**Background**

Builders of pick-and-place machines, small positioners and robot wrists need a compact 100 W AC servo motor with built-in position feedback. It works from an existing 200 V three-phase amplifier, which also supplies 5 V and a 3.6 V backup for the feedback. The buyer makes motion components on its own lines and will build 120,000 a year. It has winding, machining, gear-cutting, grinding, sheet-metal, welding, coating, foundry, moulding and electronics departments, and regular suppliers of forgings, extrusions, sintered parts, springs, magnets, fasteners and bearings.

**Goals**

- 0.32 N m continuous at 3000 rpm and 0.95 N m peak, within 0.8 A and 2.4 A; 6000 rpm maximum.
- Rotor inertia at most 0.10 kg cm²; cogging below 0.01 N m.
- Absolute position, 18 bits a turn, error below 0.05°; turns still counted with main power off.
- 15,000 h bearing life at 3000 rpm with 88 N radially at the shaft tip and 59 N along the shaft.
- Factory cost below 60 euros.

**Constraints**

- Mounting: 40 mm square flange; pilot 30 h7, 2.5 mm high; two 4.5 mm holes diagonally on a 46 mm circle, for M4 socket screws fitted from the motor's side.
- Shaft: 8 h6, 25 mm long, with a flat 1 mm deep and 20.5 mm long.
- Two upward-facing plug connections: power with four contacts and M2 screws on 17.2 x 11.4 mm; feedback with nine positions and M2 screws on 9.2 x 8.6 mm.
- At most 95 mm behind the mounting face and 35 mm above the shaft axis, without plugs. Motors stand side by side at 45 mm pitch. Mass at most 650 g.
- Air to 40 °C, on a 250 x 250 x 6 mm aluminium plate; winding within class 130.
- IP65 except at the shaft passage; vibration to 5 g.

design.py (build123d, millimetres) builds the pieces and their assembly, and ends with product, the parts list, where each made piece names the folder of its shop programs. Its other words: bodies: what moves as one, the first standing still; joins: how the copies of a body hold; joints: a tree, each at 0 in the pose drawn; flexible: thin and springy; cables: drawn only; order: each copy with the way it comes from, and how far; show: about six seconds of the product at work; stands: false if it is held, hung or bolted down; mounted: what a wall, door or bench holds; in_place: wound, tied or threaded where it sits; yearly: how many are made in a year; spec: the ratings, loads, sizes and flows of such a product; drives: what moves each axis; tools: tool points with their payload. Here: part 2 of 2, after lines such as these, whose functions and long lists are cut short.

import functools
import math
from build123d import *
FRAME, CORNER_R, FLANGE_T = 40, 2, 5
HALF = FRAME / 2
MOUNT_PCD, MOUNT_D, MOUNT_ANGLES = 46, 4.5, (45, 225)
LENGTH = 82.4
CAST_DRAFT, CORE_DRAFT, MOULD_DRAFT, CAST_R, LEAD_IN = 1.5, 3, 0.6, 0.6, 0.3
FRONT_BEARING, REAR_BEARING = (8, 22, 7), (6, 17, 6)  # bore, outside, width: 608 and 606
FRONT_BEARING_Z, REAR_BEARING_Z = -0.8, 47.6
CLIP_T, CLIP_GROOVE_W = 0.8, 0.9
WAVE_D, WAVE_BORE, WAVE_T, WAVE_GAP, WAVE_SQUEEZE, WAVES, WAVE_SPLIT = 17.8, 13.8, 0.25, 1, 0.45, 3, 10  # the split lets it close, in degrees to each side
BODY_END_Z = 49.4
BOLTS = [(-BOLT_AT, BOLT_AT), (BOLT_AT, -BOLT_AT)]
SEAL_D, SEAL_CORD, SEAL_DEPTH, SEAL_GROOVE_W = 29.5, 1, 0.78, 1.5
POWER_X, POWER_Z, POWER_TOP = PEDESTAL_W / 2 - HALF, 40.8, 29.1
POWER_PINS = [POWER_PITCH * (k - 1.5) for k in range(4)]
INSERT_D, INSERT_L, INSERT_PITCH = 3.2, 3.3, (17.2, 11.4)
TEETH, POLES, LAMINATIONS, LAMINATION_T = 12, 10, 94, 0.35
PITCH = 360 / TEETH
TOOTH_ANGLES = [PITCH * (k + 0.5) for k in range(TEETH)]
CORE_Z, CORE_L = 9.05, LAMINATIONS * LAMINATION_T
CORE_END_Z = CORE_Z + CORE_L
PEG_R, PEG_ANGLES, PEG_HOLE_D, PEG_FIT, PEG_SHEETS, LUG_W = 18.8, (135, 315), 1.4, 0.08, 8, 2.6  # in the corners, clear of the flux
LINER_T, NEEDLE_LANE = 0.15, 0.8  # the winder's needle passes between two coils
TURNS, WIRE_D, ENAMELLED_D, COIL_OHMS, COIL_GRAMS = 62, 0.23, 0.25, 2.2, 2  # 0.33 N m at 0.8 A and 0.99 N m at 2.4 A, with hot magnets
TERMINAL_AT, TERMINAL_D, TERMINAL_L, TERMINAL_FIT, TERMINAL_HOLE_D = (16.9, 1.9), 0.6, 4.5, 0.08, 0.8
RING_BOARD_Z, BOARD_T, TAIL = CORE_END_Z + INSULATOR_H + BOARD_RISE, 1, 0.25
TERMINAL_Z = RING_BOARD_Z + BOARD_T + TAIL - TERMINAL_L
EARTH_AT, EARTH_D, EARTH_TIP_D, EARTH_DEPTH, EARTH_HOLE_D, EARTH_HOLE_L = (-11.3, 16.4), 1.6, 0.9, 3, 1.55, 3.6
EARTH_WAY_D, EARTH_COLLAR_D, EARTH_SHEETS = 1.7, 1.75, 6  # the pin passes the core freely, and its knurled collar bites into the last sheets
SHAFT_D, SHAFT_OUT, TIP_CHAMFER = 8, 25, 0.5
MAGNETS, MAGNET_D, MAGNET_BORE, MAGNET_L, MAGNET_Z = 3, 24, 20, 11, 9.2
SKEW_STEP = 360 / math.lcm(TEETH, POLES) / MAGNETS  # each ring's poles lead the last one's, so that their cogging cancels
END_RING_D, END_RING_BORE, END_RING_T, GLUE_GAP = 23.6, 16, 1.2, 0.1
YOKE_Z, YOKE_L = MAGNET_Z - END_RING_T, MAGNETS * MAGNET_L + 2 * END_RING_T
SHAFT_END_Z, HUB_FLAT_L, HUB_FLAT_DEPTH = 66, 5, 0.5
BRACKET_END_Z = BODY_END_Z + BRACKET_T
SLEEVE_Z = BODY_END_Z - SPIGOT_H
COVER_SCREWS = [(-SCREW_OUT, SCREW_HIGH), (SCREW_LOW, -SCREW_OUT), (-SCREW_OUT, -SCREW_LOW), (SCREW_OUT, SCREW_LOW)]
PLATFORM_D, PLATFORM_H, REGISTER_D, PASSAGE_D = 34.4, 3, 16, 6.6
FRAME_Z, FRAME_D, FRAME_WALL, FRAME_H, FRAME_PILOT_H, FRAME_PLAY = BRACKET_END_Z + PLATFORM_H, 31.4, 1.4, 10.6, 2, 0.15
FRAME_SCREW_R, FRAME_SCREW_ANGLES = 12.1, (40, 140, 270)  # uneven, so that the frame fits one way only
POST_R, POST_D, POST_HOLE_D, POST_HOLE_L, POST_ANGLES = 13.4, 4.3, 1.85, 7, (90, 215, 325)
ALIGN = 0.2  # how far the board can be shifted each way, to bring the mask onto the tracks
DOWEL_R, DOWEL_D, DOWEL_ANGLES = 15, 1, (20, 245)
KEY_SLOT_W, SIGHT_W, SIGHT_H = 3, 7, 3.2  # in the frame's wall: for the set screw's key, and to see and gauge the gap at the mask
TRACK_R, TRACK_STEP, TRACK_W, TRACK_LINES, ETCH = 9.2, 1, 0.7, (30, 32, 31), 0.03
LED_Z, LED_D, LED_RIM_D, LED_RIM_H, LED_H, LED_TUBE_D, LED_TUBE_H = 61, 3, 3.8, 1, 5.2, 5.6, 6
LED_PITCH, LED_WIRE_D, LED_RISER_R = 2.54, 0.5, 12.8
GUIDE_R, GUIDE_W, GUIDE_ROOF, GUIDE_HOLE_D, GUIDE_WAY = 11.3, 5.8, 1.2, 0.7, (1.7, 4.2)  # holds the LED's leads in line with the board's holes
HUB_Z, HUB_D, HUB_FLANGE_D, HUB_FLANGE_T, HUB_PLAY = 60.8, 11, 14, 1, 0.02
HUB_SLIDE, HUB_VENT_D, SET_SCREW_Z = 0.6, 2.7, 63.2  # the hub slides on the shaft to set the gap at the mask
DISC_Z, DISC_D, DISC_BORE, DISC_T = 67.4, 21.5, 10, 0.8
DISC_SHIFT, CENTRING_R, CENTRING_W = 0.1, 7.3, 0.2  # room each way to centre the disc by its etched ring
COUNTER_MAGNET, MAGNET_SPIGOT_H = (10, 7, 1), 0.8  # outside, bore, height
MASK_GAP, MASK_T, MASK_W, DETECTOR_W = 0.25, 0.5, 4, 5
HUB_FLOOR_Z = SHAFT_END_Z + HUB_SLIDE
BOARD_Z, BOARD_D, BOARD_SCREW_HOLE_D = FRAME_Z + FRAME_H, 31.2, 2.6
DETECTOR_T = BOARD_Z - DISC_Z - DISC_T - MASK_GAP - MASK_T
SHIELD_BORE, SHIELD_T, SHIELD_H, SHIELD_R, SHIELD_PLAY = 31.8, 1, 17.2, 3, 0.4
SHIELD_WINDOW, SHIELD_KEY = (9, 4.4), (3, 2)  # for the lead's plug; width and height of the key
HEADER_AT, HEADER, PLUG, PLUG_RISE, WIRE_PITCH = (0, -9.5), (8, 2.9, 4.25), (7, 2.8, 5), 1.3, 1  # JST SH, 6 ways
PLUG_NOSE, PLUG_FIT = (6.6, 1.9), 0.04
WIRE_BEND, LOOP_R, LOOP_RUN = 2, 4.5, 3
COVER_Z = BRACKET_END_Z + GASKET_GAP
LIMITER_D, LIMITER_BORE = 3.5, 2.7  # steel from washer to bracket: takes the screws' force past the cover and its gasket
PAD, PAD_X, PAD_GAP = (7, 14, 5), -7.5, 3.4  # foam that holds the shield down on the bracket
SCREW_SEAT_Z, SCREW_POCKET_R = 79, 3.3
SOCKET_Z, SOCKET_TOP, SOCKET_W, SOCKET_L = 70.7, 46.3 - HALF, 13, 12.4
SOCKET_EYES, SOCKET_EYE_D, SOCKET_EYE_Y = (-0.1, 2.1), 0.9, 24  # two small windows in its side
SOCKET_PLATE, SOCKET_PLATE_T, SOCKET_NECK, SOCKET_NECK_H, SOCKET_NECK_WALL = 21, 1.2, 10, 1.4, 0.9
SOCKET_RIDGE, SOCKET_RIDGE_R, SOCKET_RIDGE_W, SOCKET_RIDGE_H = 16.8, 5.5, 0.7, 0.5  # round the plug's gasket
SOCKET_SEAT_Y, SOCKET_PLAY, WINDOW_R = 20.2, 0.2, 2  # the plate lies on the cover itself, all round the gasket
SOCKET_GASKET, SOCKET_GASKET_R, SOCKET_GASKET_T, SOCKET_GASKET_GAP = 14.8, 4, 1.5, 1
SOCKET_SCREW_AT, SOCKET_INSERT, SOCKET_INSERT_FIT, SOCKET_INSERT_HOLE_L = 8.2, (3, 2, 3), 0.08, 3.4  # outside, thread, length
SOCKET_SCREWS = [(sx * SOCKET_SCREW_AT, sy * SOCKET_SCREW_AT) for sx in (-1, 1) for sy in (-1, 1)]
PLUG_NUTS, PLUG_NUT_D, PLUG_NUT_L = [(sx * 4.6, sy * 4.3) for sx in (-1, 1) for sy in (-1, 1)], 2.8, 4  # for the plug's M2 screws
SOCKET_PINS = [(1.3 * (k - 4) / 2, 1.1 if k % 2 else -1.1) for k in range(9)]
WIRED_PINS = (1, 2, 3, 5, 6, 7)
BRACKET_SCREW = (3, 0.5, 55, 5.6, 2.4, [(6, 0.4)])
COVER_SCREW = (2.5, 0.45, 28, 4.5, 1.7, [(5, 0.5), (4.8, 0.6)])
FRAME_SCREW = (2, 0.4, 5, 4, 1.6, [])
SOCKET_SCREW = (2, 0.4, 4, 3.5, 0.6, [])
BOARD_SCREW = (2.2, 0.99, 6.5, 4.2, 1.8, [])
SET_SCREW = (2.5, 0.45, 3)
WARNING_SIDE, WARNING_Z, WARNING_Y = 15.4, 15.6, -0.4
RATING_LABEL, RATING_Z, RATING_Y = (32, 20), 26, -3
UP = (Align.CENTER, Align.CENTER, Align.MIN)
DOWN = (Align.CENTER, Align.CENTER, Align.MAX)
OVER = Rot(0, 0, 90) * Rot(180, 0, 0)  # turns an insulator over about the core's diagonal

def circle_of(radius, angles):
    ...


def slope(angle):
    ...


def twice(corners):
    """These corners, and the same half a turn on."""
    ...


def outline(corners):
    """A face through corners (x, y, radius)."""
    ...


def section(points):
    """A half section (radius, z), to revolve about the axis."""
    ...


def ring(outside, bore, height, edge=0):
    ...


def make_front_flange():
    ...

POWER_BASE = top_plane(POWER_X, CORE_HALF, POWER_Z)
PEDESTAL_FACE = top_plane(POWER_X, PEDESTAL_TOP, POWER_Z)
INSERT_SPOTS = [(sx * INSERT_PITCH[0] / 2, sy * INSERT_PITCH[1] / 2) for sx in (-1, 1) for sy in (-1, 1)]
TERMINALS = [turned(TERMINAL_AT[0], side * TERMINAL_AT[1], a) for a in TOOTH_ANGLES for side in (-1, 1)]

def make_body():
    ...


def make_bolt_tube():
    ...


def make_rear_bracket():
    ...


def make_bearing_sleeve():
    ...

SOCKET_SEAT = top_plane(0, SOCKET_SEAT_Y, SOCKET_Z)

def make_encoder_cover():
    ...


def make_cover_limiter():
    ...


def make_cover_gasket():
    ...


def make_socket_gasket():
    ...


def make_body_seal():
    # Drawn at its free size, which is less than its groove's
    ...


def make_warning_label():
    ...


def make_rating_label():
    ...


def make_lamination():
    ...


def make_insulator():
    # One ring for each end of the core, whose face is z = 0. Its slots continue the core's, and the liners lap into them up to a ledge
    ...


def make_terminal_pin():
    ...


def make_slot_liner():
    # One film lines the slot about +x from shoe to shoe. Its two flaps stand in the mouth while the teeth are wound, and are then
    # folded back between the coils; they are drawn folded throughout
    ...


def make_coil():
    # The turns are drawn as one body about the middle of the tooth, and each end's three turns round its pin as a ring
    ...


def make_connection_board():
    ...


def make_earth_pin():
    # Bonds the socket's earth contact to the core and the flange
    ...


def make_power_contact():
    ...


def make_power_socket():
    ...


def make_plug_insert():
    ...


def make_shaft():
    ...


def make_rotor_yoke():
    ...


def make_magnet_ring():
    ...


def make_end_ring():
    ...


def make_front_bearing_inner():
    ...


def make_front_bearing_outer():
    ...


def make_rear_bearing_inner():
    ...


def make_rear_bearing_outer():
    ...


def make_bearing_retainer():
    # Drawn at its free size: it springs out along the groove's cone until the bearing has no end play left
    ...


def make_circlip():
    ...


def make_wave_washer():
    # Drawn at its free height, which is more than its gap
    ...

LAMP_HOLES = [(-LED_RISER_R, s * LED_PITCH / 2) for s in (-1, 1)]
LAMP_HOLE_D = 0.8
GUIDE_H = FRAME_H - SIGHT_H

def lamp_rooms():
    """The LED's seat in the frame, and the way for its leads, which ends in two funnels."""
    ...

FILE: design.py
@functools.cache
def make_encoder_frame():
    outside, pilot = FRAME_D / 2, (REGISTER_D - FRAME_PLAY) / 2
    lean = FRAME_H * slope(MOULD_DRAFT)
    with BuildPart() as frame:
        revolve(section([(pilot - FRAME_WALL, -FRAME_PILOT_H), (pilot - LEAD_IN, -FRAME_PILOT_H), (pilot, LEAD_IN - FRAME_PILOT_H), (pilot, 0),
                         (outside, 0), (outside - lean, FRAME_H), (outside - FRAME_WALL + lean, FRAME_H),
                         (outside - FRAME_WALL, FRAME_WALL), (pilot - FRAME_WALL + 0.1, FRAME_WALL)]), Axis.Z)
        with Locations((0, -SHIELD_BORE / 2)):  # clocks the shield
            Box(SHIELD_KEY[0] - SHIELD_PLAY, 2 * SHIELD_T, SHIELD_KEY[1] - SHIELD_PLAY, align=UP)
        with BuildSketch(Plane.XY.offset(FRAME_H)):
            with Locations(*circle_of(POST_R, POST_ANGLES)):
                Circle(POST_D / 2)
        extrude(amount=FRAME_WALL - FRAME_H, taper=-MOULD_DRAFT)
        with BuildSketch(Plane.XY.offset(FRAME_WALL)):
            with Locations((-TRACK_R, 0)):
                Circle(LED_TUBE_D / 2)
        extrude(amount=LED_TUBE_H - FRAME_WALL, taper=2 * MOULD_DRAFT)
        with BuildSketch(Plane.XY.offset(FRAME_WALL)):
            with Locations((-GUIDE_R, 0)):
                Rectangle(outside - FRAME_WALL / 2 - GUIDE_R, GUIDE_W, align=(Align.MAX, Align.CENTER))
        extrude(amount=GUIDE_H - FRAME_WALL, taper=MOULD_DRAFT)
        with Locations(Plane.XY.offset(FRAME_H)):
            with Locations(*circle_of(DOWEL_R, DOWEL_ANGLES)):
                Cylinder(DOWEL_D / 2, BOARD_T, align=UP)
            with Locations(*circle_of(POST_R, POST_ANGLES)):
                Hole(POST_HOLE_D / 2, POST_HOLE_L)
        add(lamp_rooms(), mode=Mode.SUBTRACT)
        with Locations(*circle_of(FRAME_SCREW_R, FRAME_SCREW_ANGLES)):
            Hole((FRAME_SCREW[0] + 0.3) / 2)
        with BuildSketch(Plane.XY.offset(SET_SCREW_Z - FRAME_Z - 1.3)):  # way for the set screw's key
            with Locations((outside - 1, 0)):
                Rectangle(4, KEY_SLOT_W)
        with BuildSketch(Plane.XY.offset(GUIDE_H)):  # window at the mask
            with Locations((1 - outside, 0)):
                Rectangle(4, SIGHT_W)
        extrude(amount=FRAME_H, taper=-2 * MOULD_DRAFT, mode=Mode.SUBTRACT)
    return frame.part


def hub_profile():
    """The outside, from the open end over the disc's table to the counter magnet's spigot."""
    body, flange, neck, table = HUB_D / 2, HUB_FLANGE_D / 2, DISC_BORE / 2 - DISC_SHIFT, DISC_Z - HUB_Z
    spigot, step, top = (COUNTER_MAGNET[1] - GLUE_GAP) / 2, table + DISC_T, table + DISC_T + MAGNET_SPIGOT_H
    return [(body - LEAD_IN, 0), (body, LEAD_IN), (body, table - HUB_FLANGE_T), (flange, table - HUB_FLANGE_T), (flange, table), (neck, table),
            (neck, step - LEAD_IN), (neck - LEAD_IN, step), (spigot, step), (spigot, top - LEAD_IN), (spigot - LEAD_IN, top)]


def make_encoder_hub():
    bore, depth, profile = (REAR_BEARING[0] + HUB_PLAY) / 2, HUB_FLOOR_Z - HUB_Z, hub_profile()
    with BuildPart() as hub:
        revolve(section([*profile, (HUB_VENT_D / 2, profile[-1][1]), (HUB_VENT_D / 2, depth), (bore, depth), (bore, LEAD_IN), (bore + LEAD_IN, 0)]), Axis.Z)
        with BuildSketch(Plane.YZ):
            with Locations((0, SET_SCREW_Z - HUB_Z)):
                Circle(SET_SCREW[0] / 2)
        extrude(amount=HUB_D, mode=Mode.SUBTRACT)
    return hub.part


def make_code_disc():
    # A main track between two vernier tracks, and the ring that it is centred by, etched through the chrome in one exposure
    with BuildPart() as disc:
        add(ring(DISC_D, DISC_BORE, DISC_T))
        with BuildSketch(Plane.XY.offset(DISC_T)):
            Circle(CENTRING_R + CENTRING_W / 2)
            Circle(CENTRING_R - CENTRING_W / 2, mode=Mode.SUBTRACT)
            for k, lines in enumerate(TRACK_LINES):
                radius = TRACK_R + (k - 1) * TRACK_STEP
                with PolarLocations(radius, lines):
                    Rectangle(TRACK_W, math.pi * radius / lines)
        extrude(amount=-ETCH, mode=Mode.SUBTRACT)
    return disc.part


def make_counter_magnet():
    return ring(*COUNTER_MAGNET)


def make_slit_mask():
    with BuildPart() as mask:
        Box(MASK_W, MASK_W, MASK_T, align=UP)
        with GridLocations(TRACK_STEP, 1.4, len(TRACK_LINES), 2):
            Box(TRACK_W, TRACK_W, ETCH, align=UP, mode=Mode.SUBTRACT)
    return mask.part


def make_detector():
    with BuildPart() as detector:
        Box(DETECTOR_W, DETECTOR_W, DETECTOR_T, align=UP)
    return detector.part


def make_lamp():
    reach, top, low = TRACK_R - LED_RISER_R, BOARD_Z + BOARD_T + TAIL - LED_Z, -0.9
    with BuildPart() as lamp:
        Cylinder(LED_D / 2, LED_H, align=UP)
        fillet(lamp.edges().group_by(Axis.Z)[-1], LED_D / 2 - 0.1)
        Cylinder(LED_RIM_D / 2, LED_RIM_H, align=UP)
        for y in (-LED_PITCH / 2, LED_PITCH / 2):
            with BuildLine() as path:
                FilletPolyline((0, y, 0.5), (0, y, low), (reach, y, low), (reach, y, top), radius=LED_WIRE_D)
            with BuildSketch(Plane(origin=path.line @ 0, z_dir=path.line % 0)):
                Circle(LED_WIRE_D / 2)
            sweep()
    return lamp.part


def encoder_board_outline():
    with BuildSketch() as board:
        Circle(BOARD_D / 2)
        for angle in DOWEL_ANGLES:
            with Locations(Rot(0, 0, angle) * Pos(DOWEL_R + 1, 0)):
                SlotCenterToCenter(2, DOWEL_D + 2 * ALIGN, mode=Mode.SUBTRACT)
    return board.sketch


def make_encoder_board():
    with BuildPart() as board:
        extrude(encoder_board_outline(), BOARD_T)
        with Locations(*circle_of(POST_R, POST_ANGLES)):
            Hole(BOARD_SCREW_HOLE_D / 2)
        with Locations(*LAMP_HOLES):
            Hole(LAMP_HOLE_D / 2)
    return board.part


def shield_form(grow):
    """The punch that draws the shield, or with grow its outside."""
    with BuildPart() as form:
        Cylinder(SHIELD_BORE / 2 + grow, SHIELD_H - SHIELD_T + grow, align=UP)
        fillet(form.edges().group_by(Axis.Z)[-1], SHIELD_R + grow)
    return form.part


def make_encoder_shield():
    # Keeps stray fields from the turn sensor and screens the board; its rim stands on the earthed bracket
    with BuildPart() as shield:
        add(shield_form(SHIELD_T))
        add(shield_form(0), mode=Mode.SUBTRACT)
        with BuildSketch(Plane.XY.offset(SHIELD_H)):
            with Locations(HEADER_AT):
                RectangleRounded(*SHIELD_WINDOW, 1)
        extrude(amount=-2 * SHIELD_T, mode=Mode.SUBTRACT)
        with Locations((0, -SHIELD_BORE / 2)):
            Box(SHIELD_KEY[0], 4 * SHIELD_T, SHIELD_KEY[1], align=UP, mode=Mode.SUBTRACT)
    return shield.part


def pad_corners():
    return twice([(PAD[0] / 2, sy * PAD[1] / 2, 1) for sy in (-1, 1)])


def make_shield_pad():
    with BuildPart() as pad:
        extrude(outline(pad_corners()), PAD[2])
    return pad.part


def plug_nose(width):
    """The keyed end of the lead's plug, or the room for it in the header."""
    with BuildPart() as nose:
        Box(width, PLUG_NOSE[1], HEADER[2] - PLUG_RISE, align=UP)
        with Locations((PLUG_NOSE[0] / 4, PLUG_NOSE[1] / 2)):  # key
            Box(0.8, 0.5, HEADER[2] - PLUG_RISE, align=UP)
    return nose.part


def make_lead_plug():
    with BuildPart() as plug:
        add(plug_nose(PLUG_NOSE[0] + PLUG_FIT))
        with Locations((0, 0, PLUG[2])):
            Box(*PLUG[:2], PLUG[2] + PLUG_RISE - HEADER[2], align=DOWN)
    return plug.part


def make_lead_header():
    with BuildPart() as header:
        Box(*HEADER, align=UP)
        with Locations((0, 0, PLUG_RISE)):
            add(plug_nose(PLUG_NOSE[0]), mode=Mode.SUBTRACT)
    return header.part


SOCKET_HEIGHT = SOCKET_TOP - SOCKET_SEAT_Y


def make_encoder_contact():
    with BuildPart() as contact:
        Box(0.5, 0.5, SOCKET_HEIGHT - 1, align=UP)
    return contact.part


def make_socket_nut():
    return ring(PLUG_NUT_D, SOCKET_SCREW[0], PLUG_NUT_L)


def make_encoder_socket():
    # z = 0 is the underside of the plate. The neck is a hollow collar, in which the lead's cores leave the contacts and turn to the rear
    with BuildPart() as socket:
        with BuildSketch():
            RectangleRounded(SOCKET_PLATE, SOCKET_PLATE, CORNER_R)
            with Locations(*SOCKET_SCREWS):
                Circle((SOCKET_SCREW[0] + 0.2) / 2, mode=Mode.SUBTRACT)
        extrude(amount=SOCKET_PLATE_T)
        with BuildSketch(Plane.XY.offset(SOCKET_PLATE_T)):
            RectangleRounded(SOCKET_RIDGE, SOCKET_RIDGE, SOCKET_RIDGE_R)
            offset(amount=-SOCKET_RIDGE_W, mode=Mode.SUBTRACT)
        extrude(amount=SOCKET_RIDGE_H)
        with BuildSketch():
            RectangleRounded(SOCKET_W, SOCKET_L, 1.6)
        extrude(amount=SOCKET_HEIGHT)
        fillet(socket.edges().group_by(Axis.Z)[-1], 0.3)
        with BuildSketch():
            RectangleRounded(SOCKET_NECK, SOCKET_NECK, WINDOW_R)
            offset(amount=-SOCKET_NECK_WALL, mode=Mode.SUBTRACT)
        extrude(amount=-SOCKET_NECK_H)
        chamfer(socket.faces().sort_by(Axis.Z)[0].outer_wire().edges(), LEAD_IN)
        with BuildSketch(Plane.XY.offset(SOCKET_HEIGHT)):
            RectangleRounded(7.4, 6, 0.5)
            with Locations((2, 3)):  # key
                Rectangle(1.2, 1.6)
        extrude(amount=SOCKET_PLATE_T - SOCKET_HEIGHT, mode=Mode.SUBTRACT)
        with BuildSketch(Plane.YZ.offset(-SOCKET_W / 2)):
            with Locations(*((y, SOCKET_EYE_Y - SOCKET_SEAT_Y) for y in SOCKET_EYES)):
                Circle(SOCKET_EYE_D / 2)
        extrude(amount=SOCKET_EYE_D, mode=Mode.SUBTRACT)
        with Locations(*((x, y, SOCKET_HEIGHT) for x, y in PLUG_NUTS)):
            Hole(PLUG_NUT_D / 2, PLUG_NUT_L)
        with Locations(*SOCKET_PINS):
            add(make_encoder_contact(), mode=Mode.SUBTRACT)
    return socket.part


def make_socket_insert():
    outside, thread, length = SOCKET_INSERT
    with BuildPart() as insert:
        Cylinder(outside / 2, length, align=DOWN)
        Hole(thread / 2)
    return insert.part


# ---------------------------------------------------------------- screws

def washer_stack(screw):
    return sum(t for _, t in screw[5])


def pan_screw(screw):
    """A cross-recessed pan head screw with its captive washers; z = 0 bears on the work."""
    d, pitch, length, head_d, head_h, washers = screw
    under = washer_stack(screw)
    with BuildPart() as part:
        with Locations((0, 0, under)):
            Cylinder(head_d / 2, head_h, align=UP)
            fillet(part.edges().group_by(Axis.Z)[-1], 0.6 * head_h)
            Cylinder(d / 2, length, align=DOWN)
        chamfer(part.edges().group_by(Axis.Z)[0], 0.12 * d)
        z = 0
        for washer_d, t in washers:
            with Locations((0, 0, z)):
                add(ring(washer_d, d / 2, t, 0.15))
            z += t
        with BuildSketch(Plane.XY.offset(under + head_h)):
            Rectangle(0.55 * head_d, 0.22 * d)
            Rectangle(0.22 * d, 0.55 * head_d)
        extrude(amount=-0.6 * head_h, mode=Mode.SUBTRACT)
    return part.part


def make_bracket_screw():
    return pan_screw(BRACKET_SCREW)


def make_cover_screw():
    return pan_screw(COVER_SCREW)


def make_frame_screw():
    return pan_screw(FRAME_SCREW)


def make_socket_screw():
    return pan_screw(SOCKET_SCREW)


def make_board_screw():
    return pan_screw(BOARD_SCREW)


def make_set_screw():
    with BuildPart() as screw:
        Cylinder(SET_SCREW[0] / 2, SET_SCREW[2], align=DOWN)
        chamfer(screw.edges().group_by(Axis.Z)[0], 0.4)
        with BuildSketch():
            RegularPolygon(0.65, 6, major_radius=False)
        extrude(amount=-1.2, mode=Mode.SUBTRACT)
    return screw.part


# ---------------------------------------------------------------- assembly

MOTOR = Location(Plane(origin=(0, 0, HALF), x_dir=(0, 1, 0), z_dir=(1, 0, 0)))
CORE_MIDDLE_Z = CORE_Z + CORE_L / 2


def at(z, x=0, y=0, angle=0):
    return MOTOR * Pos(x, y, z) * Rot(0, 0, angle)


def on(plane, x=0, y=0, z=0):
    return MOTOR * Location(plane) * Pos(x, y, z)


def on_side(side, z, y):
    return on(Plane(origin=(side * HALF, y, z), x_dir=(0, 0, -side), z_dir=(side, 0, 0)))


if __name__ == "__main__":
    lamination, insulator, liner, coil = make_lamination(), make_insulator(), make_slot_liner(), make_coil()
    magnet, end_ring, insert, terminal = make_magnet_ring(), make_end_ring(), make_plug_insert(), make_terminal_pin()
    tube, limiter, socket_insert, socket_nut = make_bolt_tube(), make_cover_limiter(), make_socket_insert(), make_socket_nut()
    power_contact, encoder_contact, socket_screw = make_power_contact(), make_encoder_contact(), make_socket_screw()
    bracket_screw, cover_screw, frame_screw, board_screw = make_bracket_screw(), make_cover_screw(), make_frame_screw(), make_board_screw()
    assembly = Compound(children=[
        at(0) * make_front_flange(),  # Front flange-1
        at(FLANGE_T) * make_body(),  # Body-1
        *[at(FLANGE_T, x, y) * tube for x, y in BOLTS],  # Bolt tube
        *[at(CORE_Z + k * LAMINATION_T) * lamination for k in range(LAMINATIONS)],  # Lamination
        at(CORE_Z) * OVER * insulator,  # Insulator-1
        at(CORE_END_Z) * insulator,  # Insulator-2
        *[at(CORE_MIDDLE_Z, angle=k * PITCH) * liner for k in range(TEETH)],  # Slot liner
        *[at(TERMINAL_Z, x, y) * terminal for x, y in TERMINALS],  # Terminal pin
        *[at(CORE_MIDDLE_Z, angle=a) * coil for a in TOOTH_ANGLES],  # Coil
        at(RING_BOARD_Z) * make_connection_board(),  # Connection board-1
        at(FLANGE_T - EARTH_DEPTH, *EARTH_AT) * make_earth_pin(),  # Earth pin-1
        on(POWER_BASE) * make_power_socket(),  # Power socket-1
        *[on(POWER_BASE, x) * power_contact for x in POWER_PINS],  # Power contact
        *[on(PEDESTAL_FACE, x, y) * insert for x, y in INSERT_SPOTS],  # Plug insert
        at(0) * make_shaft(),  # Shaft-1
        at(YOKE_Z) * make_rotor_yoke(),  # Rotor yoke-1
        *[at(MAGNET_Z + k * MAGNET_L, angle=k * SKEW_STEP) * magnet for k in range(MAGNETS)],  # Magnet ring
        *[at(z) * end_ring for z in (YOKE_Z, YOKE_Z + YOKE_L - END_RING_T)],  # End ring
        at(FRONT_BEARING_Z) * make_front_bearing_inner(),  # Front bearing inner-1
        at(FRONT_BEARING_Z) * make_front_bearing_outer(),  # Front bearing outer-1
        at(FRONT_BEARING_Z - CLIP_T) * make_bearing_retainer(),  # Bearing retainer-1
        at(FRONT_BEARING_Z - CLIP_T, angle=180) * make_circlip(),  # Circlip-1
        at(REAR_BEARING_Z) * make_rear_bearing_inner(),  # Rear bearing inner-1
        at(REAR_BEARING_Z) * make_rear_bearing_outer(),  # Rear bearing outer-1
        at(REAR_BEARING_Z + REAR_BEARING[2] - WAVE_SQUEEZE / 2) * make_wave_washer(),  # Wave washer-1
        at(BODY_END_Z + SEAL_DEPTH / 2) * make_body_seal(),  # Body seal-1
        at(BODY_END_Z) * make_rear_bracket(),  # Rear bracket-1
        at(SLEEVE_Z) * make_bearing_sleeve(),  # Bearing sleeve-1
        *[at(BRACKET_END_Z, x, y) * bracket_screw for x, y in BOLTS],  # Bracket screw
        at(FRAME_Z) * make_encoder_frame(),  # Encoder frame-1
        at(LED_Z, -TRACK_R) * make_lamp(),  # Infrared LED-1
        *[at(FRAME_Z + FRAME_WALL, x, y) * frame_screw for x, y in circle_of(FRAME_SCREW_R, FRAME_SCREW_ANGLES)],  # Frame screw
        at(HUB_Z) * make_encoder_hub(),  # Encoder hub-1
        at(DISC_Z) * make_code_disc(),  # Code disc-1
        at(DISC_Z + DISC_T) * make_counter_magnet(),  # Counter magnet-1
        at(SET_SCREW_Z, REAR_BEARING[0] / 2 - HUB_FLAT_DEPTH + SET_SCREW[2]) * Rot(0, 90, 0) * make_set_screw(),  # Set screw-1
        at(DISC_Z + DISC_T + MASK_GAP, -TRACK_R) * make_slit_mask(),  # Slit mask-1
        at(BOARD_Z - DETECTOR_T, -TRACK_R) * make_detector(),  # Detector-1
        at(BOARD_Z) * make_encoder_board(),  # Encoder board-1
        *[at(BOARD_Z + BOARD_T, x, y) * board_screw for x, y in circle_of(POST_R, POST_ANGLES)],  # Board screw
        at(BOARD_Z + BOARD_T, *HEADER_AT) * make_lead_header(),  # Lead header-1
        at(BOARD_Z + BOARD_T + PLUG_RISE, *HEADER_AT) * make_lead_plug(),  # Lead plug-1
        at(FRAME_Z) * make_encoder_shield(),  # Encoder shield-1
        at(FRAME_Z + SHIELD_H + (PAD_GAP - PAD[2]) / 2, PAD_X) * make_shield_pad(),  # Shield pad-1
        at(BRACKET_END_Z) * make_cover_gasket(),  # Cover gasket-1
        at(COVER_Z) * make_encoder_cover(),  # Encoder cover-1
        *[at(BRACKET_END_Z, x, y) * limiter for x, y in COVER_SCREWS],  # Cover limiter
        *[at(SCREW_SEAT_Z, x, y) * cover_screw for x, y in COVER_SCREWS],  # Cover screw
        *[on(SOCKET_SEAT, x, y) * socket_insert for x, y in SOCKET_SCREWS],  # Socket insert
        on(SOCKET_SEAT, z=-(SOCKET_GASKET_GAP + SOCKET_GASKET_T) / 2) * make_socket_gasket(),  # Socket gasket-1
        on(SOCKET_SEAT) * make_encoder_socket(),  # Encoder socket-1
        *[on(SOCKET_SEAT, x, y) * encoder_contact for x, y in SOCKET_PINS],  # Encoder contact
        *[on(SOCKET_SEAT, x, y, SOCKET_HEIGHT - PLUG_NUT_L) * socket_nut for x, y in PLUG_NUTS],  # Socket nut
        *[on(SOCKET_SEAT, x, y, SOCKET_PLATE_T) * socket_screw for x, y in SOCKET_SCREWS],  # Socket screw
        on_side(-1, WARNING_Z, WARNING_Y) * make_warning_label(),  # Warning label-1
        on_side(1, RATING_Z, RATING_Y) * make_rating_label(),  # Rating label-1
    ])


def names(piece, count, first=1):
    return [f"{piece}-{k}" for k in range(first, first + count)]


def made(piece, material, finish, **more):
    return {piece: {"folder": piece.lower().replace(" ", "_"), "material": material, "finish": finish, **more}}


def threads(screw):
    d, pitch, length = screw[:3]
    return [{"male": True, "d": d, "pitch": pitch, "from": [0, 0, 0], "to": [0, 0, washer_stack(screw) - length]}]


def point(z, x=0, y=0):
    return [z, x, y + HALF]


def lead_wire(k, colour):
    """One core of the lead from the encoder board's plug to its contact in the socket. Its loop lets the cover lift 20 mm clear of the shield."""
    side, top = (k - 2.5) * WIRE_PITCH, BOARD_Z + BOARD_T + PLUG_RISE + PLUG[2]
    pin_x, pin_z = SOCKET_PINS[WIRED_PINS[k]][0], SOCKET_Z - SOCKET_PINS[WIRED_PINS[k]][1]
    level, start, far = top + WIRE_BEND, HEADER_AT[1] + WIRE_BEND, LOOP_R + LOOP_RUN
    up, out, back, forward, slant = [0, 0, 1], [0, 1, 0], [0, -1, 0], [-1, 0, 0], [-1, 0, 1]
    loop = [(side, start, up), (LOOP_R, start + LOOP_R - side, out), (far, start + LOOP_R - side, out), (far + LOOP_R + side, start + 2 * LOOP_R, up),
            (far, start + 3 * LOOP_R + side, back), (LOOP_R, start + 3 * LOOP_R + side, back), (side, start + 4 * LOOP_R, up)]
    # From there at a slant over the shield's shoulder, and up inside the socket's neck
    run_z, run_y = SOCKET_Z + SOCKET_PINS[1][1] + WIRE_BEND, SOCKET_SEAT_Y - WIRE_BEND
    over = [((run_z + level) / 2, pin_x, run_y - (level - run_z) / 2 + WIRE_BEND * slope(22.5), slant), (pin_z + WIRE_BEND, pin_x, run_y, forward)]
    way = [(top, side, HEADER_AT[1], [1, 0, 0]), *((level, *spot) for spot in loop), *over, (pin_z, pin_x, SOCKET_SEAT_Y, up)]
    return {"d": 0.6, "finish": f"{colour} plastic", "through": [["stator", point(z, x, y), heading] for z, x, y, heading in way]}


FROM_REAR, FROM_FRONT, FROM_ABOVE = [1, 0, 0], [-1, 0, 0], [0, 0, 1]
LAMINATION_NAMES, COIL_NAMES, MAGNET_NAMES = names("Lamination", LAMINATIONS), names("Coil", TEETH), names("Magnet ring", MAGNETS)
LINER_NAMES, TERMINAL_NAMES = names("Slot liner", TEETH), names("Terminal pin", 2 * TEETH)
MOULDED_IN = ["Front flange-1", *LAMINATION_NAMES, *LINER_NAMES, *names("Insulator", 2), *COIL_NAMES, *TERMINAL_NAMES, *names("Bolt tube", 2),
              "Connection board-1", "Earth pin-1", "Power socket-1", *names("Power contact", 4), *names("Plug insert", 4)]
POWER_SOCKET, ENCODER_SOCKET = "motor power socket, 4 contacts, 250 V 3 A", "encoder socket, 9 positions, with four M2 nuts and 6-core lead, rated to 105 C"
READ_HEAD = "photodiode array with amplifiers and its glass reticle bonded on, three tracks, 3.3 V, rated to 105 C"


def put(copies, way, travel):
    return {"put": [copies] if isinstance(copies, str) else copies, "from": way, "travel": travel}


product = {
    "name": "AC servo motor, 100 W, 40 mm flange",
    "yearly": 120000,
    "pieces": {
        **made("Front flange", "aluminium A380", "aluminium"),
        **made("Body", "bakelite", "#1b1b1d plastic"),
        **made("Bolt tube", "mild steel S235", "zinc steel"),
        **made("Lamination", "electrical steel M270-35A", "steel"),
        **made("Insulator", "PBT-GF30 V0", "#e8e0c8 plastic"),
        **made("Connection board", "FR4", "green plastic"),
        **made("Earth pin", "brass C260", "brass"),
        **made("Shaft", "steel C45", "steel"),
        **made("Rotor yoke", "free-cutting steel 11SMnPb30", "steel"),
        **made("End ring", "PPS-GF40", "#8a6d3b plastic"),
        **made("Bearing retainer", "spring steel", "blackened steel", flexible=True),
        **made("Rear bracket", "aluminium A380", "#141416 paint"),
        **made("Bearing sleeve", "steel C45", "steel"),
        **made("Encoder frame", "PPS-GF40", "#3a3430 plastic"),
        **made("Encoder hub", "aluminium 6061-T6", "aluminium"),
        **made("Encoder board", "FR4", "green plastic"),
        **made("Encoder shield", "steel DC01", "zinc steel"),
        **made("Shield pad", "foam", "black rubber"),
        **made("Cover gasket", "rubber NBR", "black rubber"),
        **made("Encoder cover", "PBT-GF30 V0", "#24262b plastic"),
        **made("Socket gasket", "foam", "black rubber"),  # this and the pad are closed-cell EPDM
        **made("Warning label", "PET", "#dccb3c plastic"),
        **made("Rating label", "PET", "#c8c8c8 plastic"),
        "Coil": {"bought": f"enamelled copper wire {WIRE_D} mm, class 155, wound to {TURNS} turns", "material": "copper", "finish": "copper", "grams": COIL_GRAMS},
        "Slot liner": {"bought": f"polyester slot insulation film {LINER_T} mm, creased and cut to length", "material": "PET", "finish": "white plastic", "grams": 0.15},
        "Terminal pin": {"bought": f"tinned bobbin terminal pin {TERMINAL_D} x {TERMINAL_L}, barbed", "material": "phosphor bronze", "finish": "tin", "grams": 0.01},
        "Power socket": {"bought": POWER_SOCKET, "material": "PBT-GF30 V0", "finish": "#1b1b1d plastic", "grams": 0.9},
        "Power contact": {"bought": POWER_SOCKET, "material": "brass C260", "finish": "brass", "grams": 0.06},
        "Plug insert": {"bought": "knurled brass moulding insert M2, blind", "material": "brass C360", "finish": "brass", "grams": 0.15,
                        "threads": [{"male": False, "d": 2, "pitch": 0.4, "from": [0, 0, 0], "to": [0, 0, 0.4 - INSERT_L]}]},
        "Magnet ring": {"bought": f"sintered radial NdFeB ring magnet N42SH, {POLES} poles, {MAGNET_D} x {MAGNET_BORE} x {MAGNET_L}", "material": "neodymium", "finish": "nickel", "grams": 11.4},
        "Front bearing inner": {"bought": "BEARING 608", "finish": "steel"},  # shielded and greased for life
        "Front bearing outer": {"bought": "BEARING 608", "finish": "steel"},
        "Rear bearing inner": {"bought": "ball bearing 606-2RS, 6 x 17 x 6", "material": "bearing steel 100Cr6", "finish": "steel", "grams": 1.8},
        "Rear bearing outer": {"bought": "ball bearing 606-2RS, 6 x 17 x 6", "material": "bearing steel 100Cr6", "finish": "steel", "grams": 4.2},
        "Circlip": {"bought": "circlip DIN 471 8 x 0.8", "material": "spring steel", "finish": "blackened steel", "grams": 0.2, "flexible": True},
        "Wave washer": {"bought": "split wave spring washer for a 17 mm bearing, 20 N", "material": "spring steel", "finish": "blackened steel", "grams": 0.19, "flexible": True},
        "Body seal": {"bought": f"ORING {SEAL_D}x{SEAL_CORD}", "material": "rubber NBR", "finish": "black rubber"},
        "Bracket screw": {"bought": "pan head screw M3 x 55, head to ISO 7045, with captive spring washer DIN 137 A", "material": "steel", "finish": "zinc steel", "grams": 3, "threads": threads(BRACKET_SCREW)},
        "Cover screw": {"bought": "pan head screw M2.5 x 28 with captive washers, JIS B 1188", "material": "steel", "finish": "zinc steel", "grams": 1.2, "threads": threads(COVER_SCREW)},
        "Frame screw": {"bought": "ISO7045 M2x5 with locking patch"},
        "Cover limiter": {"bought": f"compression limiter for M2.5, for moulding in, {LIMITER_D} x {LIMITER_BORE} x {SCREW_SEAT_Z - BRACKET_END_Z:g}", "material": "steel", "finish": "zinc steel", "grams": 0.7},
        "Socket screw": {"bought": "low pan head screw M2 x 4, JCIS 10-70, with locking patch", "material": "steel", "finish": "blackened steel", "grams": 0.12, "threads": threads(SOCKET_SCREW)},
        "Socket insert": {"bought": "INSERT M2x3"},
        "Set screw": {"bought": "ISO4026 M2.5x3 with locking patch"},

        "Board screw": {"bought": "TAPPING 2.2x6.5"},
        "Infrared LED": {"bought": "infrared LED 850 nm, 3 mm, 20 mA, rated to 100 C, with formed leads", "material": "epoxy", "finish": "clear", "grams": 0.1},
        "Code disc": {"bought": "glass code disc 21.5 x 10 x 0.8, chrome tracks of 256, 255 and 240 lines", "material": "glass", "finish": "chrome", "grams": 0.6},
        "Slit mask": {"bought": READ_HEAD, "material": "glass", "finish": "chrome", "grams": 0.02},
        "Detector": {"bought": READ_HEAD, "material": "epoxy", "finish": "black plastic", "grams": 0.1},
        "Counter magnet": {"bought": "NdFeB ring magnet, 2 poles across its diameter, 10 x 7 x 1", "material": "neodymium", "finish": "nickel", "grams": 0.3},
        "Lead header": {"bought": "board header to the pattern of JST BM06B-SRSS-TB, 6 ways, rated to 105 C", "material": "PA6", "finish": "#e8e0c8 plastic", "grams": 0.15},
        "Lead plug": {"bought": "keyed plug to the pattern of JST SHR-06V-S, 6 ways, rated to 105 C", "material": "PA6", "finish": "white plastic", "grams": 0.1},
        "Encoder socket": {"bought": ENCODER_SOCKET, "material": "PBT-GF30 V0", "finish": "#1b1b1d plastic", "grams": 1.8},
        "Socket nut": {"bought": ENCODER_SOCKET, "material": "brass C360", "finish": "nickel", "grams": 0.12,
                       "threads": [{"male": False, "d": 2, "pitch": 0.4, "from": [0, 0, PLUG_NUT_L], "to": [0, 0, 0]}]},
        "Encoder contact": {"bought": ENCODER_SOCKET, "material": "brass C260", "finish": "gold", "grams": 0.01},
    },
    "bodies": {
        "stator": ["Front flange-1"],
        "rotor": ["Shaft-1", "Rotor yoke-1", *MAGNET_NAMES, *names("End ring", 2), "Front bearing inner-1", "Rear bearing inner-1", "Circlip-1",
                  "Encoder hub-1", "Code disc-1", "Counter magnet-1", "Set screw-1"],
    },
    "joins": [
        *[["Body-1", copy, "overmould"] for copy in MOULDED_IN],
        *[["Insulator-1", copy, "press"] for copy in LAMINATION_NAMES[:PEG_SHEETS]],
        *[["Insulator-2", copy, "press"] for copy in [*LAMINATION_NAMES[-PEG_SHEETS:], *TERMINAL_NAMES]],
        *[[coil, insulator, "tie"] for coil in COIL_NAMES for insulator in names("Insulator", 2)],
        *[[COIL_NAMES[k // 2], pin, "solder"] for k, pin in enumerate(TERMINAL_NAMES)],
        *[[copy, "Connection board-1", "solder"] for copy in [*TERMINAL_NAMES, *names("Power contact", 4), "Earth pin-1"]],
        *[["Earth pin-1", copy, "press"] for copy in ["Front flange-1", *LAMINATION_NAMES[-EARTH_SHEETS:]]],
        ["Rotor yoke-1", "Shaft-1", "press"], ["Bearing sleeve-1", "Rear bracket-1", "press"],
        # Elastic, addition-curing silicone adhesive, cured at 120 C before magnetising, so that the warm yoke never stretches the brittle rings
        *[[copy, "Rotor yoke-1", "glue"] for copy in [*MAGNET_NAMES, *names("End ring", 2)]],
        ["Front bearing inner-1", "Shaft-1", "press"], ["Rear bearing inner-1", "Shaft-1", "press"], ["Front bearing outer-1", "Front flange-1", "press"],
        ["Bearing retainer-1", "Front flange-1", "snap"], ["Circlip-1", "Shaft-1", "snap"],
        ["Infrared LED-1", "Encoder frame-1", "glue"], ["Code disc-1", "Encoder hub-1", "glue"], ["Counter magnet-1", "Encoder hub-1", "glue"],
        *[[copy, "Encoder board-1", "solder"] for copy in ("Detector-1", "Lead header-1", "Infrared LED-1")],
        ["Lead plug-1", "Lead header-1", "press"],  # a friction lock, pulled by hand
        ["Shield pad-1", "Encoder cover-1", "glue"],
        *[["Encoder cover-1", copy, "overmould"] for copy in names("Cover limiter", 4)],
        *[[copy, "Encoder cover-1", "press"] for copy in names("Socket insert", 4)],
        ["Warning label-1", "Body-1", "glue"], ["Rating label-1", "Body-1", "glue"],
    ],
    "joints": [{"name": "shaft", "type": "hinge", "on": "stator", "moves": "rotor", "at": point(0), "axis": [1, 0, 0]}],
    "drives": [{"joint": "shaft", "by": ["Lamination-48", "Magnet ring-2"], "rated": 0.32, "peak": 0.95, "speed": 36000, "brake": False}],
    "tools": [{"on": "Shaft-1", "at": point(-SHAFT_OUT), "payload_kg": 9}],
    # Rails, all from the amplifier, which also holds the overload trip, the dynamic brake and the stop circuit:
    #   U, V, W  200 V class, 0.8 A rated, 2.4 A peak: power socket, connection board, terminal pins, four coils a phase, star point
    #   earth    power socket, connection board, earth pin, core and flange; from the flange by the two bolt tubes, clamped on bare metal,
    #            and by the bracket screws on their bare seats, to the rear bracket, the encoder's shield and the cover screws
    #   P5, LG   5 V, under 100 mA: encoder socket, lead, encoder board; feeds the LED, and at 3.3 V detector, memory and line driver
    #   BAT      3.6 V: encoder socket, lead, encoder board; while P5 is off it feeds only the controller and the two turn sensors
    #   MR, MRR  RS-485 pair from the line driver, clamped to LG by a TVS array at the board's header; SHD, the cable's screen, ends on the board
    "cables": [lead_wire(k, colour) for k, colour in enumerate(("red", "black", "blue", "white", "orange", "green"))],
    "order": [
        {"group": "wound stator", "steps": [
            {"put": LAMINATION_NAMES[:1]}, *[put(copy, FROM_REAR, 5) for copy in LAMINATION_NAMES[1:]],
            put("Insulator-1", FROM_FRONT, 10), put(LINER_NAMES, FROM_REAR, 40),
            {"group": "rear insulator", "steps": [{"put": ["Insulator-2"]}, put(TERMINAL_NAMES, FROM_REAR, 5)]},
            put("@rear insulator", FROM_REAR, 10),
            # The winder wraps each coil's start and finish round its two pins; the wraps are dip-soldered, and the liners' flaps folded in
            *[{"put": [copy], "in_place": "wound"} for copy in COIL_NAMES],
            put("Earth pin-1", FROM_REAR, 50), put("Connection board-1", FROM_REAR, 10),
            {"put": ["Power socket-1", *names("Power contact", 4)], "path": [[-3, 0, 0], [0, 0, 15]]}]},
        {"put": ["Front flange-1"]},
        put("@wound stator", FROM_REAR, 15), put(names("Bolt tube", 2), FROM_REAR, 50),
        # The body is moulded in place in one shot, with the inserts held in the mould's upper slide
        put("Body-1", FROM_REAR, 50),
        put(names("Plug insert", 4), FROM_ABOVE, 10),
        # Before its bearing goes on, the rotor is magnetised as a whole, in a fixture whose poles step on by SKEW_STEP from ring to ring, and balanced
        {"group": "rotor", "steps": [
            {"put": ["Shaft-1"]}, put("Rotor yoke-1", FROM_FRONT, 75), put("End ring-1", FROM_FRONT, 40),
            *[put(copy, FROM_REAR, 60) for copy in MAGNET_NAMES], put("End ring-2", FROM_REAR, 30),
            put(["Rear bearing inner-1", "Rear bearing outer-1"], FROM_REAR, 25)]},
        put(["Front bearing inner-1", "Front bearing outer-1"], FROM_FRONT, 15), put("Bearing retainer-1", FROM_FRONT, 10),
        put("@rotor", FROM_REAR, 80), put("Circlip-1", FROM_FRONT, 30),
        # The sleeve is pressed in and then honed. Wave washer and O-ring stay in the bracket whichever way up it is held
        {"group": "bracket", "steps": [{"put": ["Rear bracket-1"]}, put("Bearing sleeve-1", FROM_FRONT, 10), put("Wave washer-1", FROM_FRONT, 15),
                                       put("Body seal-1", FROM_FRONT, 10)]},
        put("@bracket", FROM_REAR, 25),
        put(names("Bracket screw", 2), FROM_REAR, 60),
        {"group": "encoder frame", "steps": [{"put": ["Encoder frame-1"]}, put("Infrared LED-1", FROM_FRONT, 20)]},
        put("@encoder frame", FROM_REAR, 15), put(names("Frame screw", 3), FROM_REAR, 20),
        # A gauge across the frame's rim holds the hub at the height that gives MASK_GAP, while its set screw is tightened through the slot
        {"group": "hub", "steps": [{"put": ["Encoder hub-1"]}, put("Set screw-1", [0, 1, 0], 10)]},
        put("@hub", FROM_REAR, 15),
        # The disc lies on wet UV glue. The shaft turns in its own bearings under a camera, and the disc is nudged until its etched ring
        # runs true within 0.003, whatever the hub's play; then the glue is cured. The error that is left is measured and stored
        put("Code disc-1", FROM_REAR, 10), put("Counter magnet-1", FROM_REAR, 10),
        {"group": "encoder board", "steps": [{"put": ["Encoder board-1"]}, put(["Detector-1", "Slit mask-1"], FROM_FRONT, 5),
                                             put("Lead header-1", FROM_REAR, 5)]},
        # With the shaft turning, the board is shifted until sine and cosine of all three tracks are in quadrature, and screwed down there.
        # The gap is checked through the frame's window; the LED's leads, clipped to the supply until then, are soldered last
        put("@encoder board", FROM_REAR, 10), put(names("Board screw", 3), FROM_REAR, 15),
        # The plug hangs on the socket's lead, and goes in while the cover is held clear
        put("Encoder shield-1", FROM_REAR, 25), put("Cover gasket-1", FROM_REAR, 30), put("Lead plug-1", FROM_REAR, 10),
        {"group": "cover", "steps": [
            {"put": ["Encoder cover-1"]}, put(names("Cover limiter", 4), FROM_FRONT, 25),  # moulded in
            put(names("Socket insert", 4), FROM_ABOVE, 5), put("Shield pad-1", FROM_FRONT, 30), put("Socket gasket-1", FROM_ABOVE, 5),
            put(["Encoder socket-1", *names("Encoder contact", len(SOCKET_PINS)), *names("Socket nut", 4)], FROM_ABOVE, 10),
            put(names("Socket screw", 4), FROM_ABOVE, 10)]},
        put("@cover", FROM_REAR, 30), put(names("Cover screw", 4), FROM_REAR, 35),
        put("Warning label-1", [0, -1, 0], 5), put("Rating label-1", [0, 1, 0], 5),
    ],
    "show": [{"move": {"shaft": 90}, "seconds": 0.7}, {"move": {"shaft": 180}, "seconds": 0.7}, {"move": {"shaft": 360}, "seconds": 1},
             {"move": {"shaft": 0}, "seconds": 1.2}, {"move": {"shaft": 1440}, "seconds": 2.4, "steady": True}],
    "stands": False,
    "mounted": ["Front flange-1"],
    "spec": {
        "size": [LENGTH + SHAFT_OUT, FRAME, POWER_TOP + HALF], "grams": 560, "volts": 200, "watts": 100, "ip": 65,
        "mates": [["Front flange-1", f"PCD {MOUNT_PCD}"]],
        "loads": [{"on": "Shaft-1", "newtons": 88, "way": [0, 0, -1], "at": point(-SHAFT_OUT)},
                  {"on": "Shaft-1", "newtons": 59, "way": [1, 0, 0], "at": point(-SHAFT_OUT)},
                  {"joint": "shaft", "newton_metres": 0.95}],
    },
}
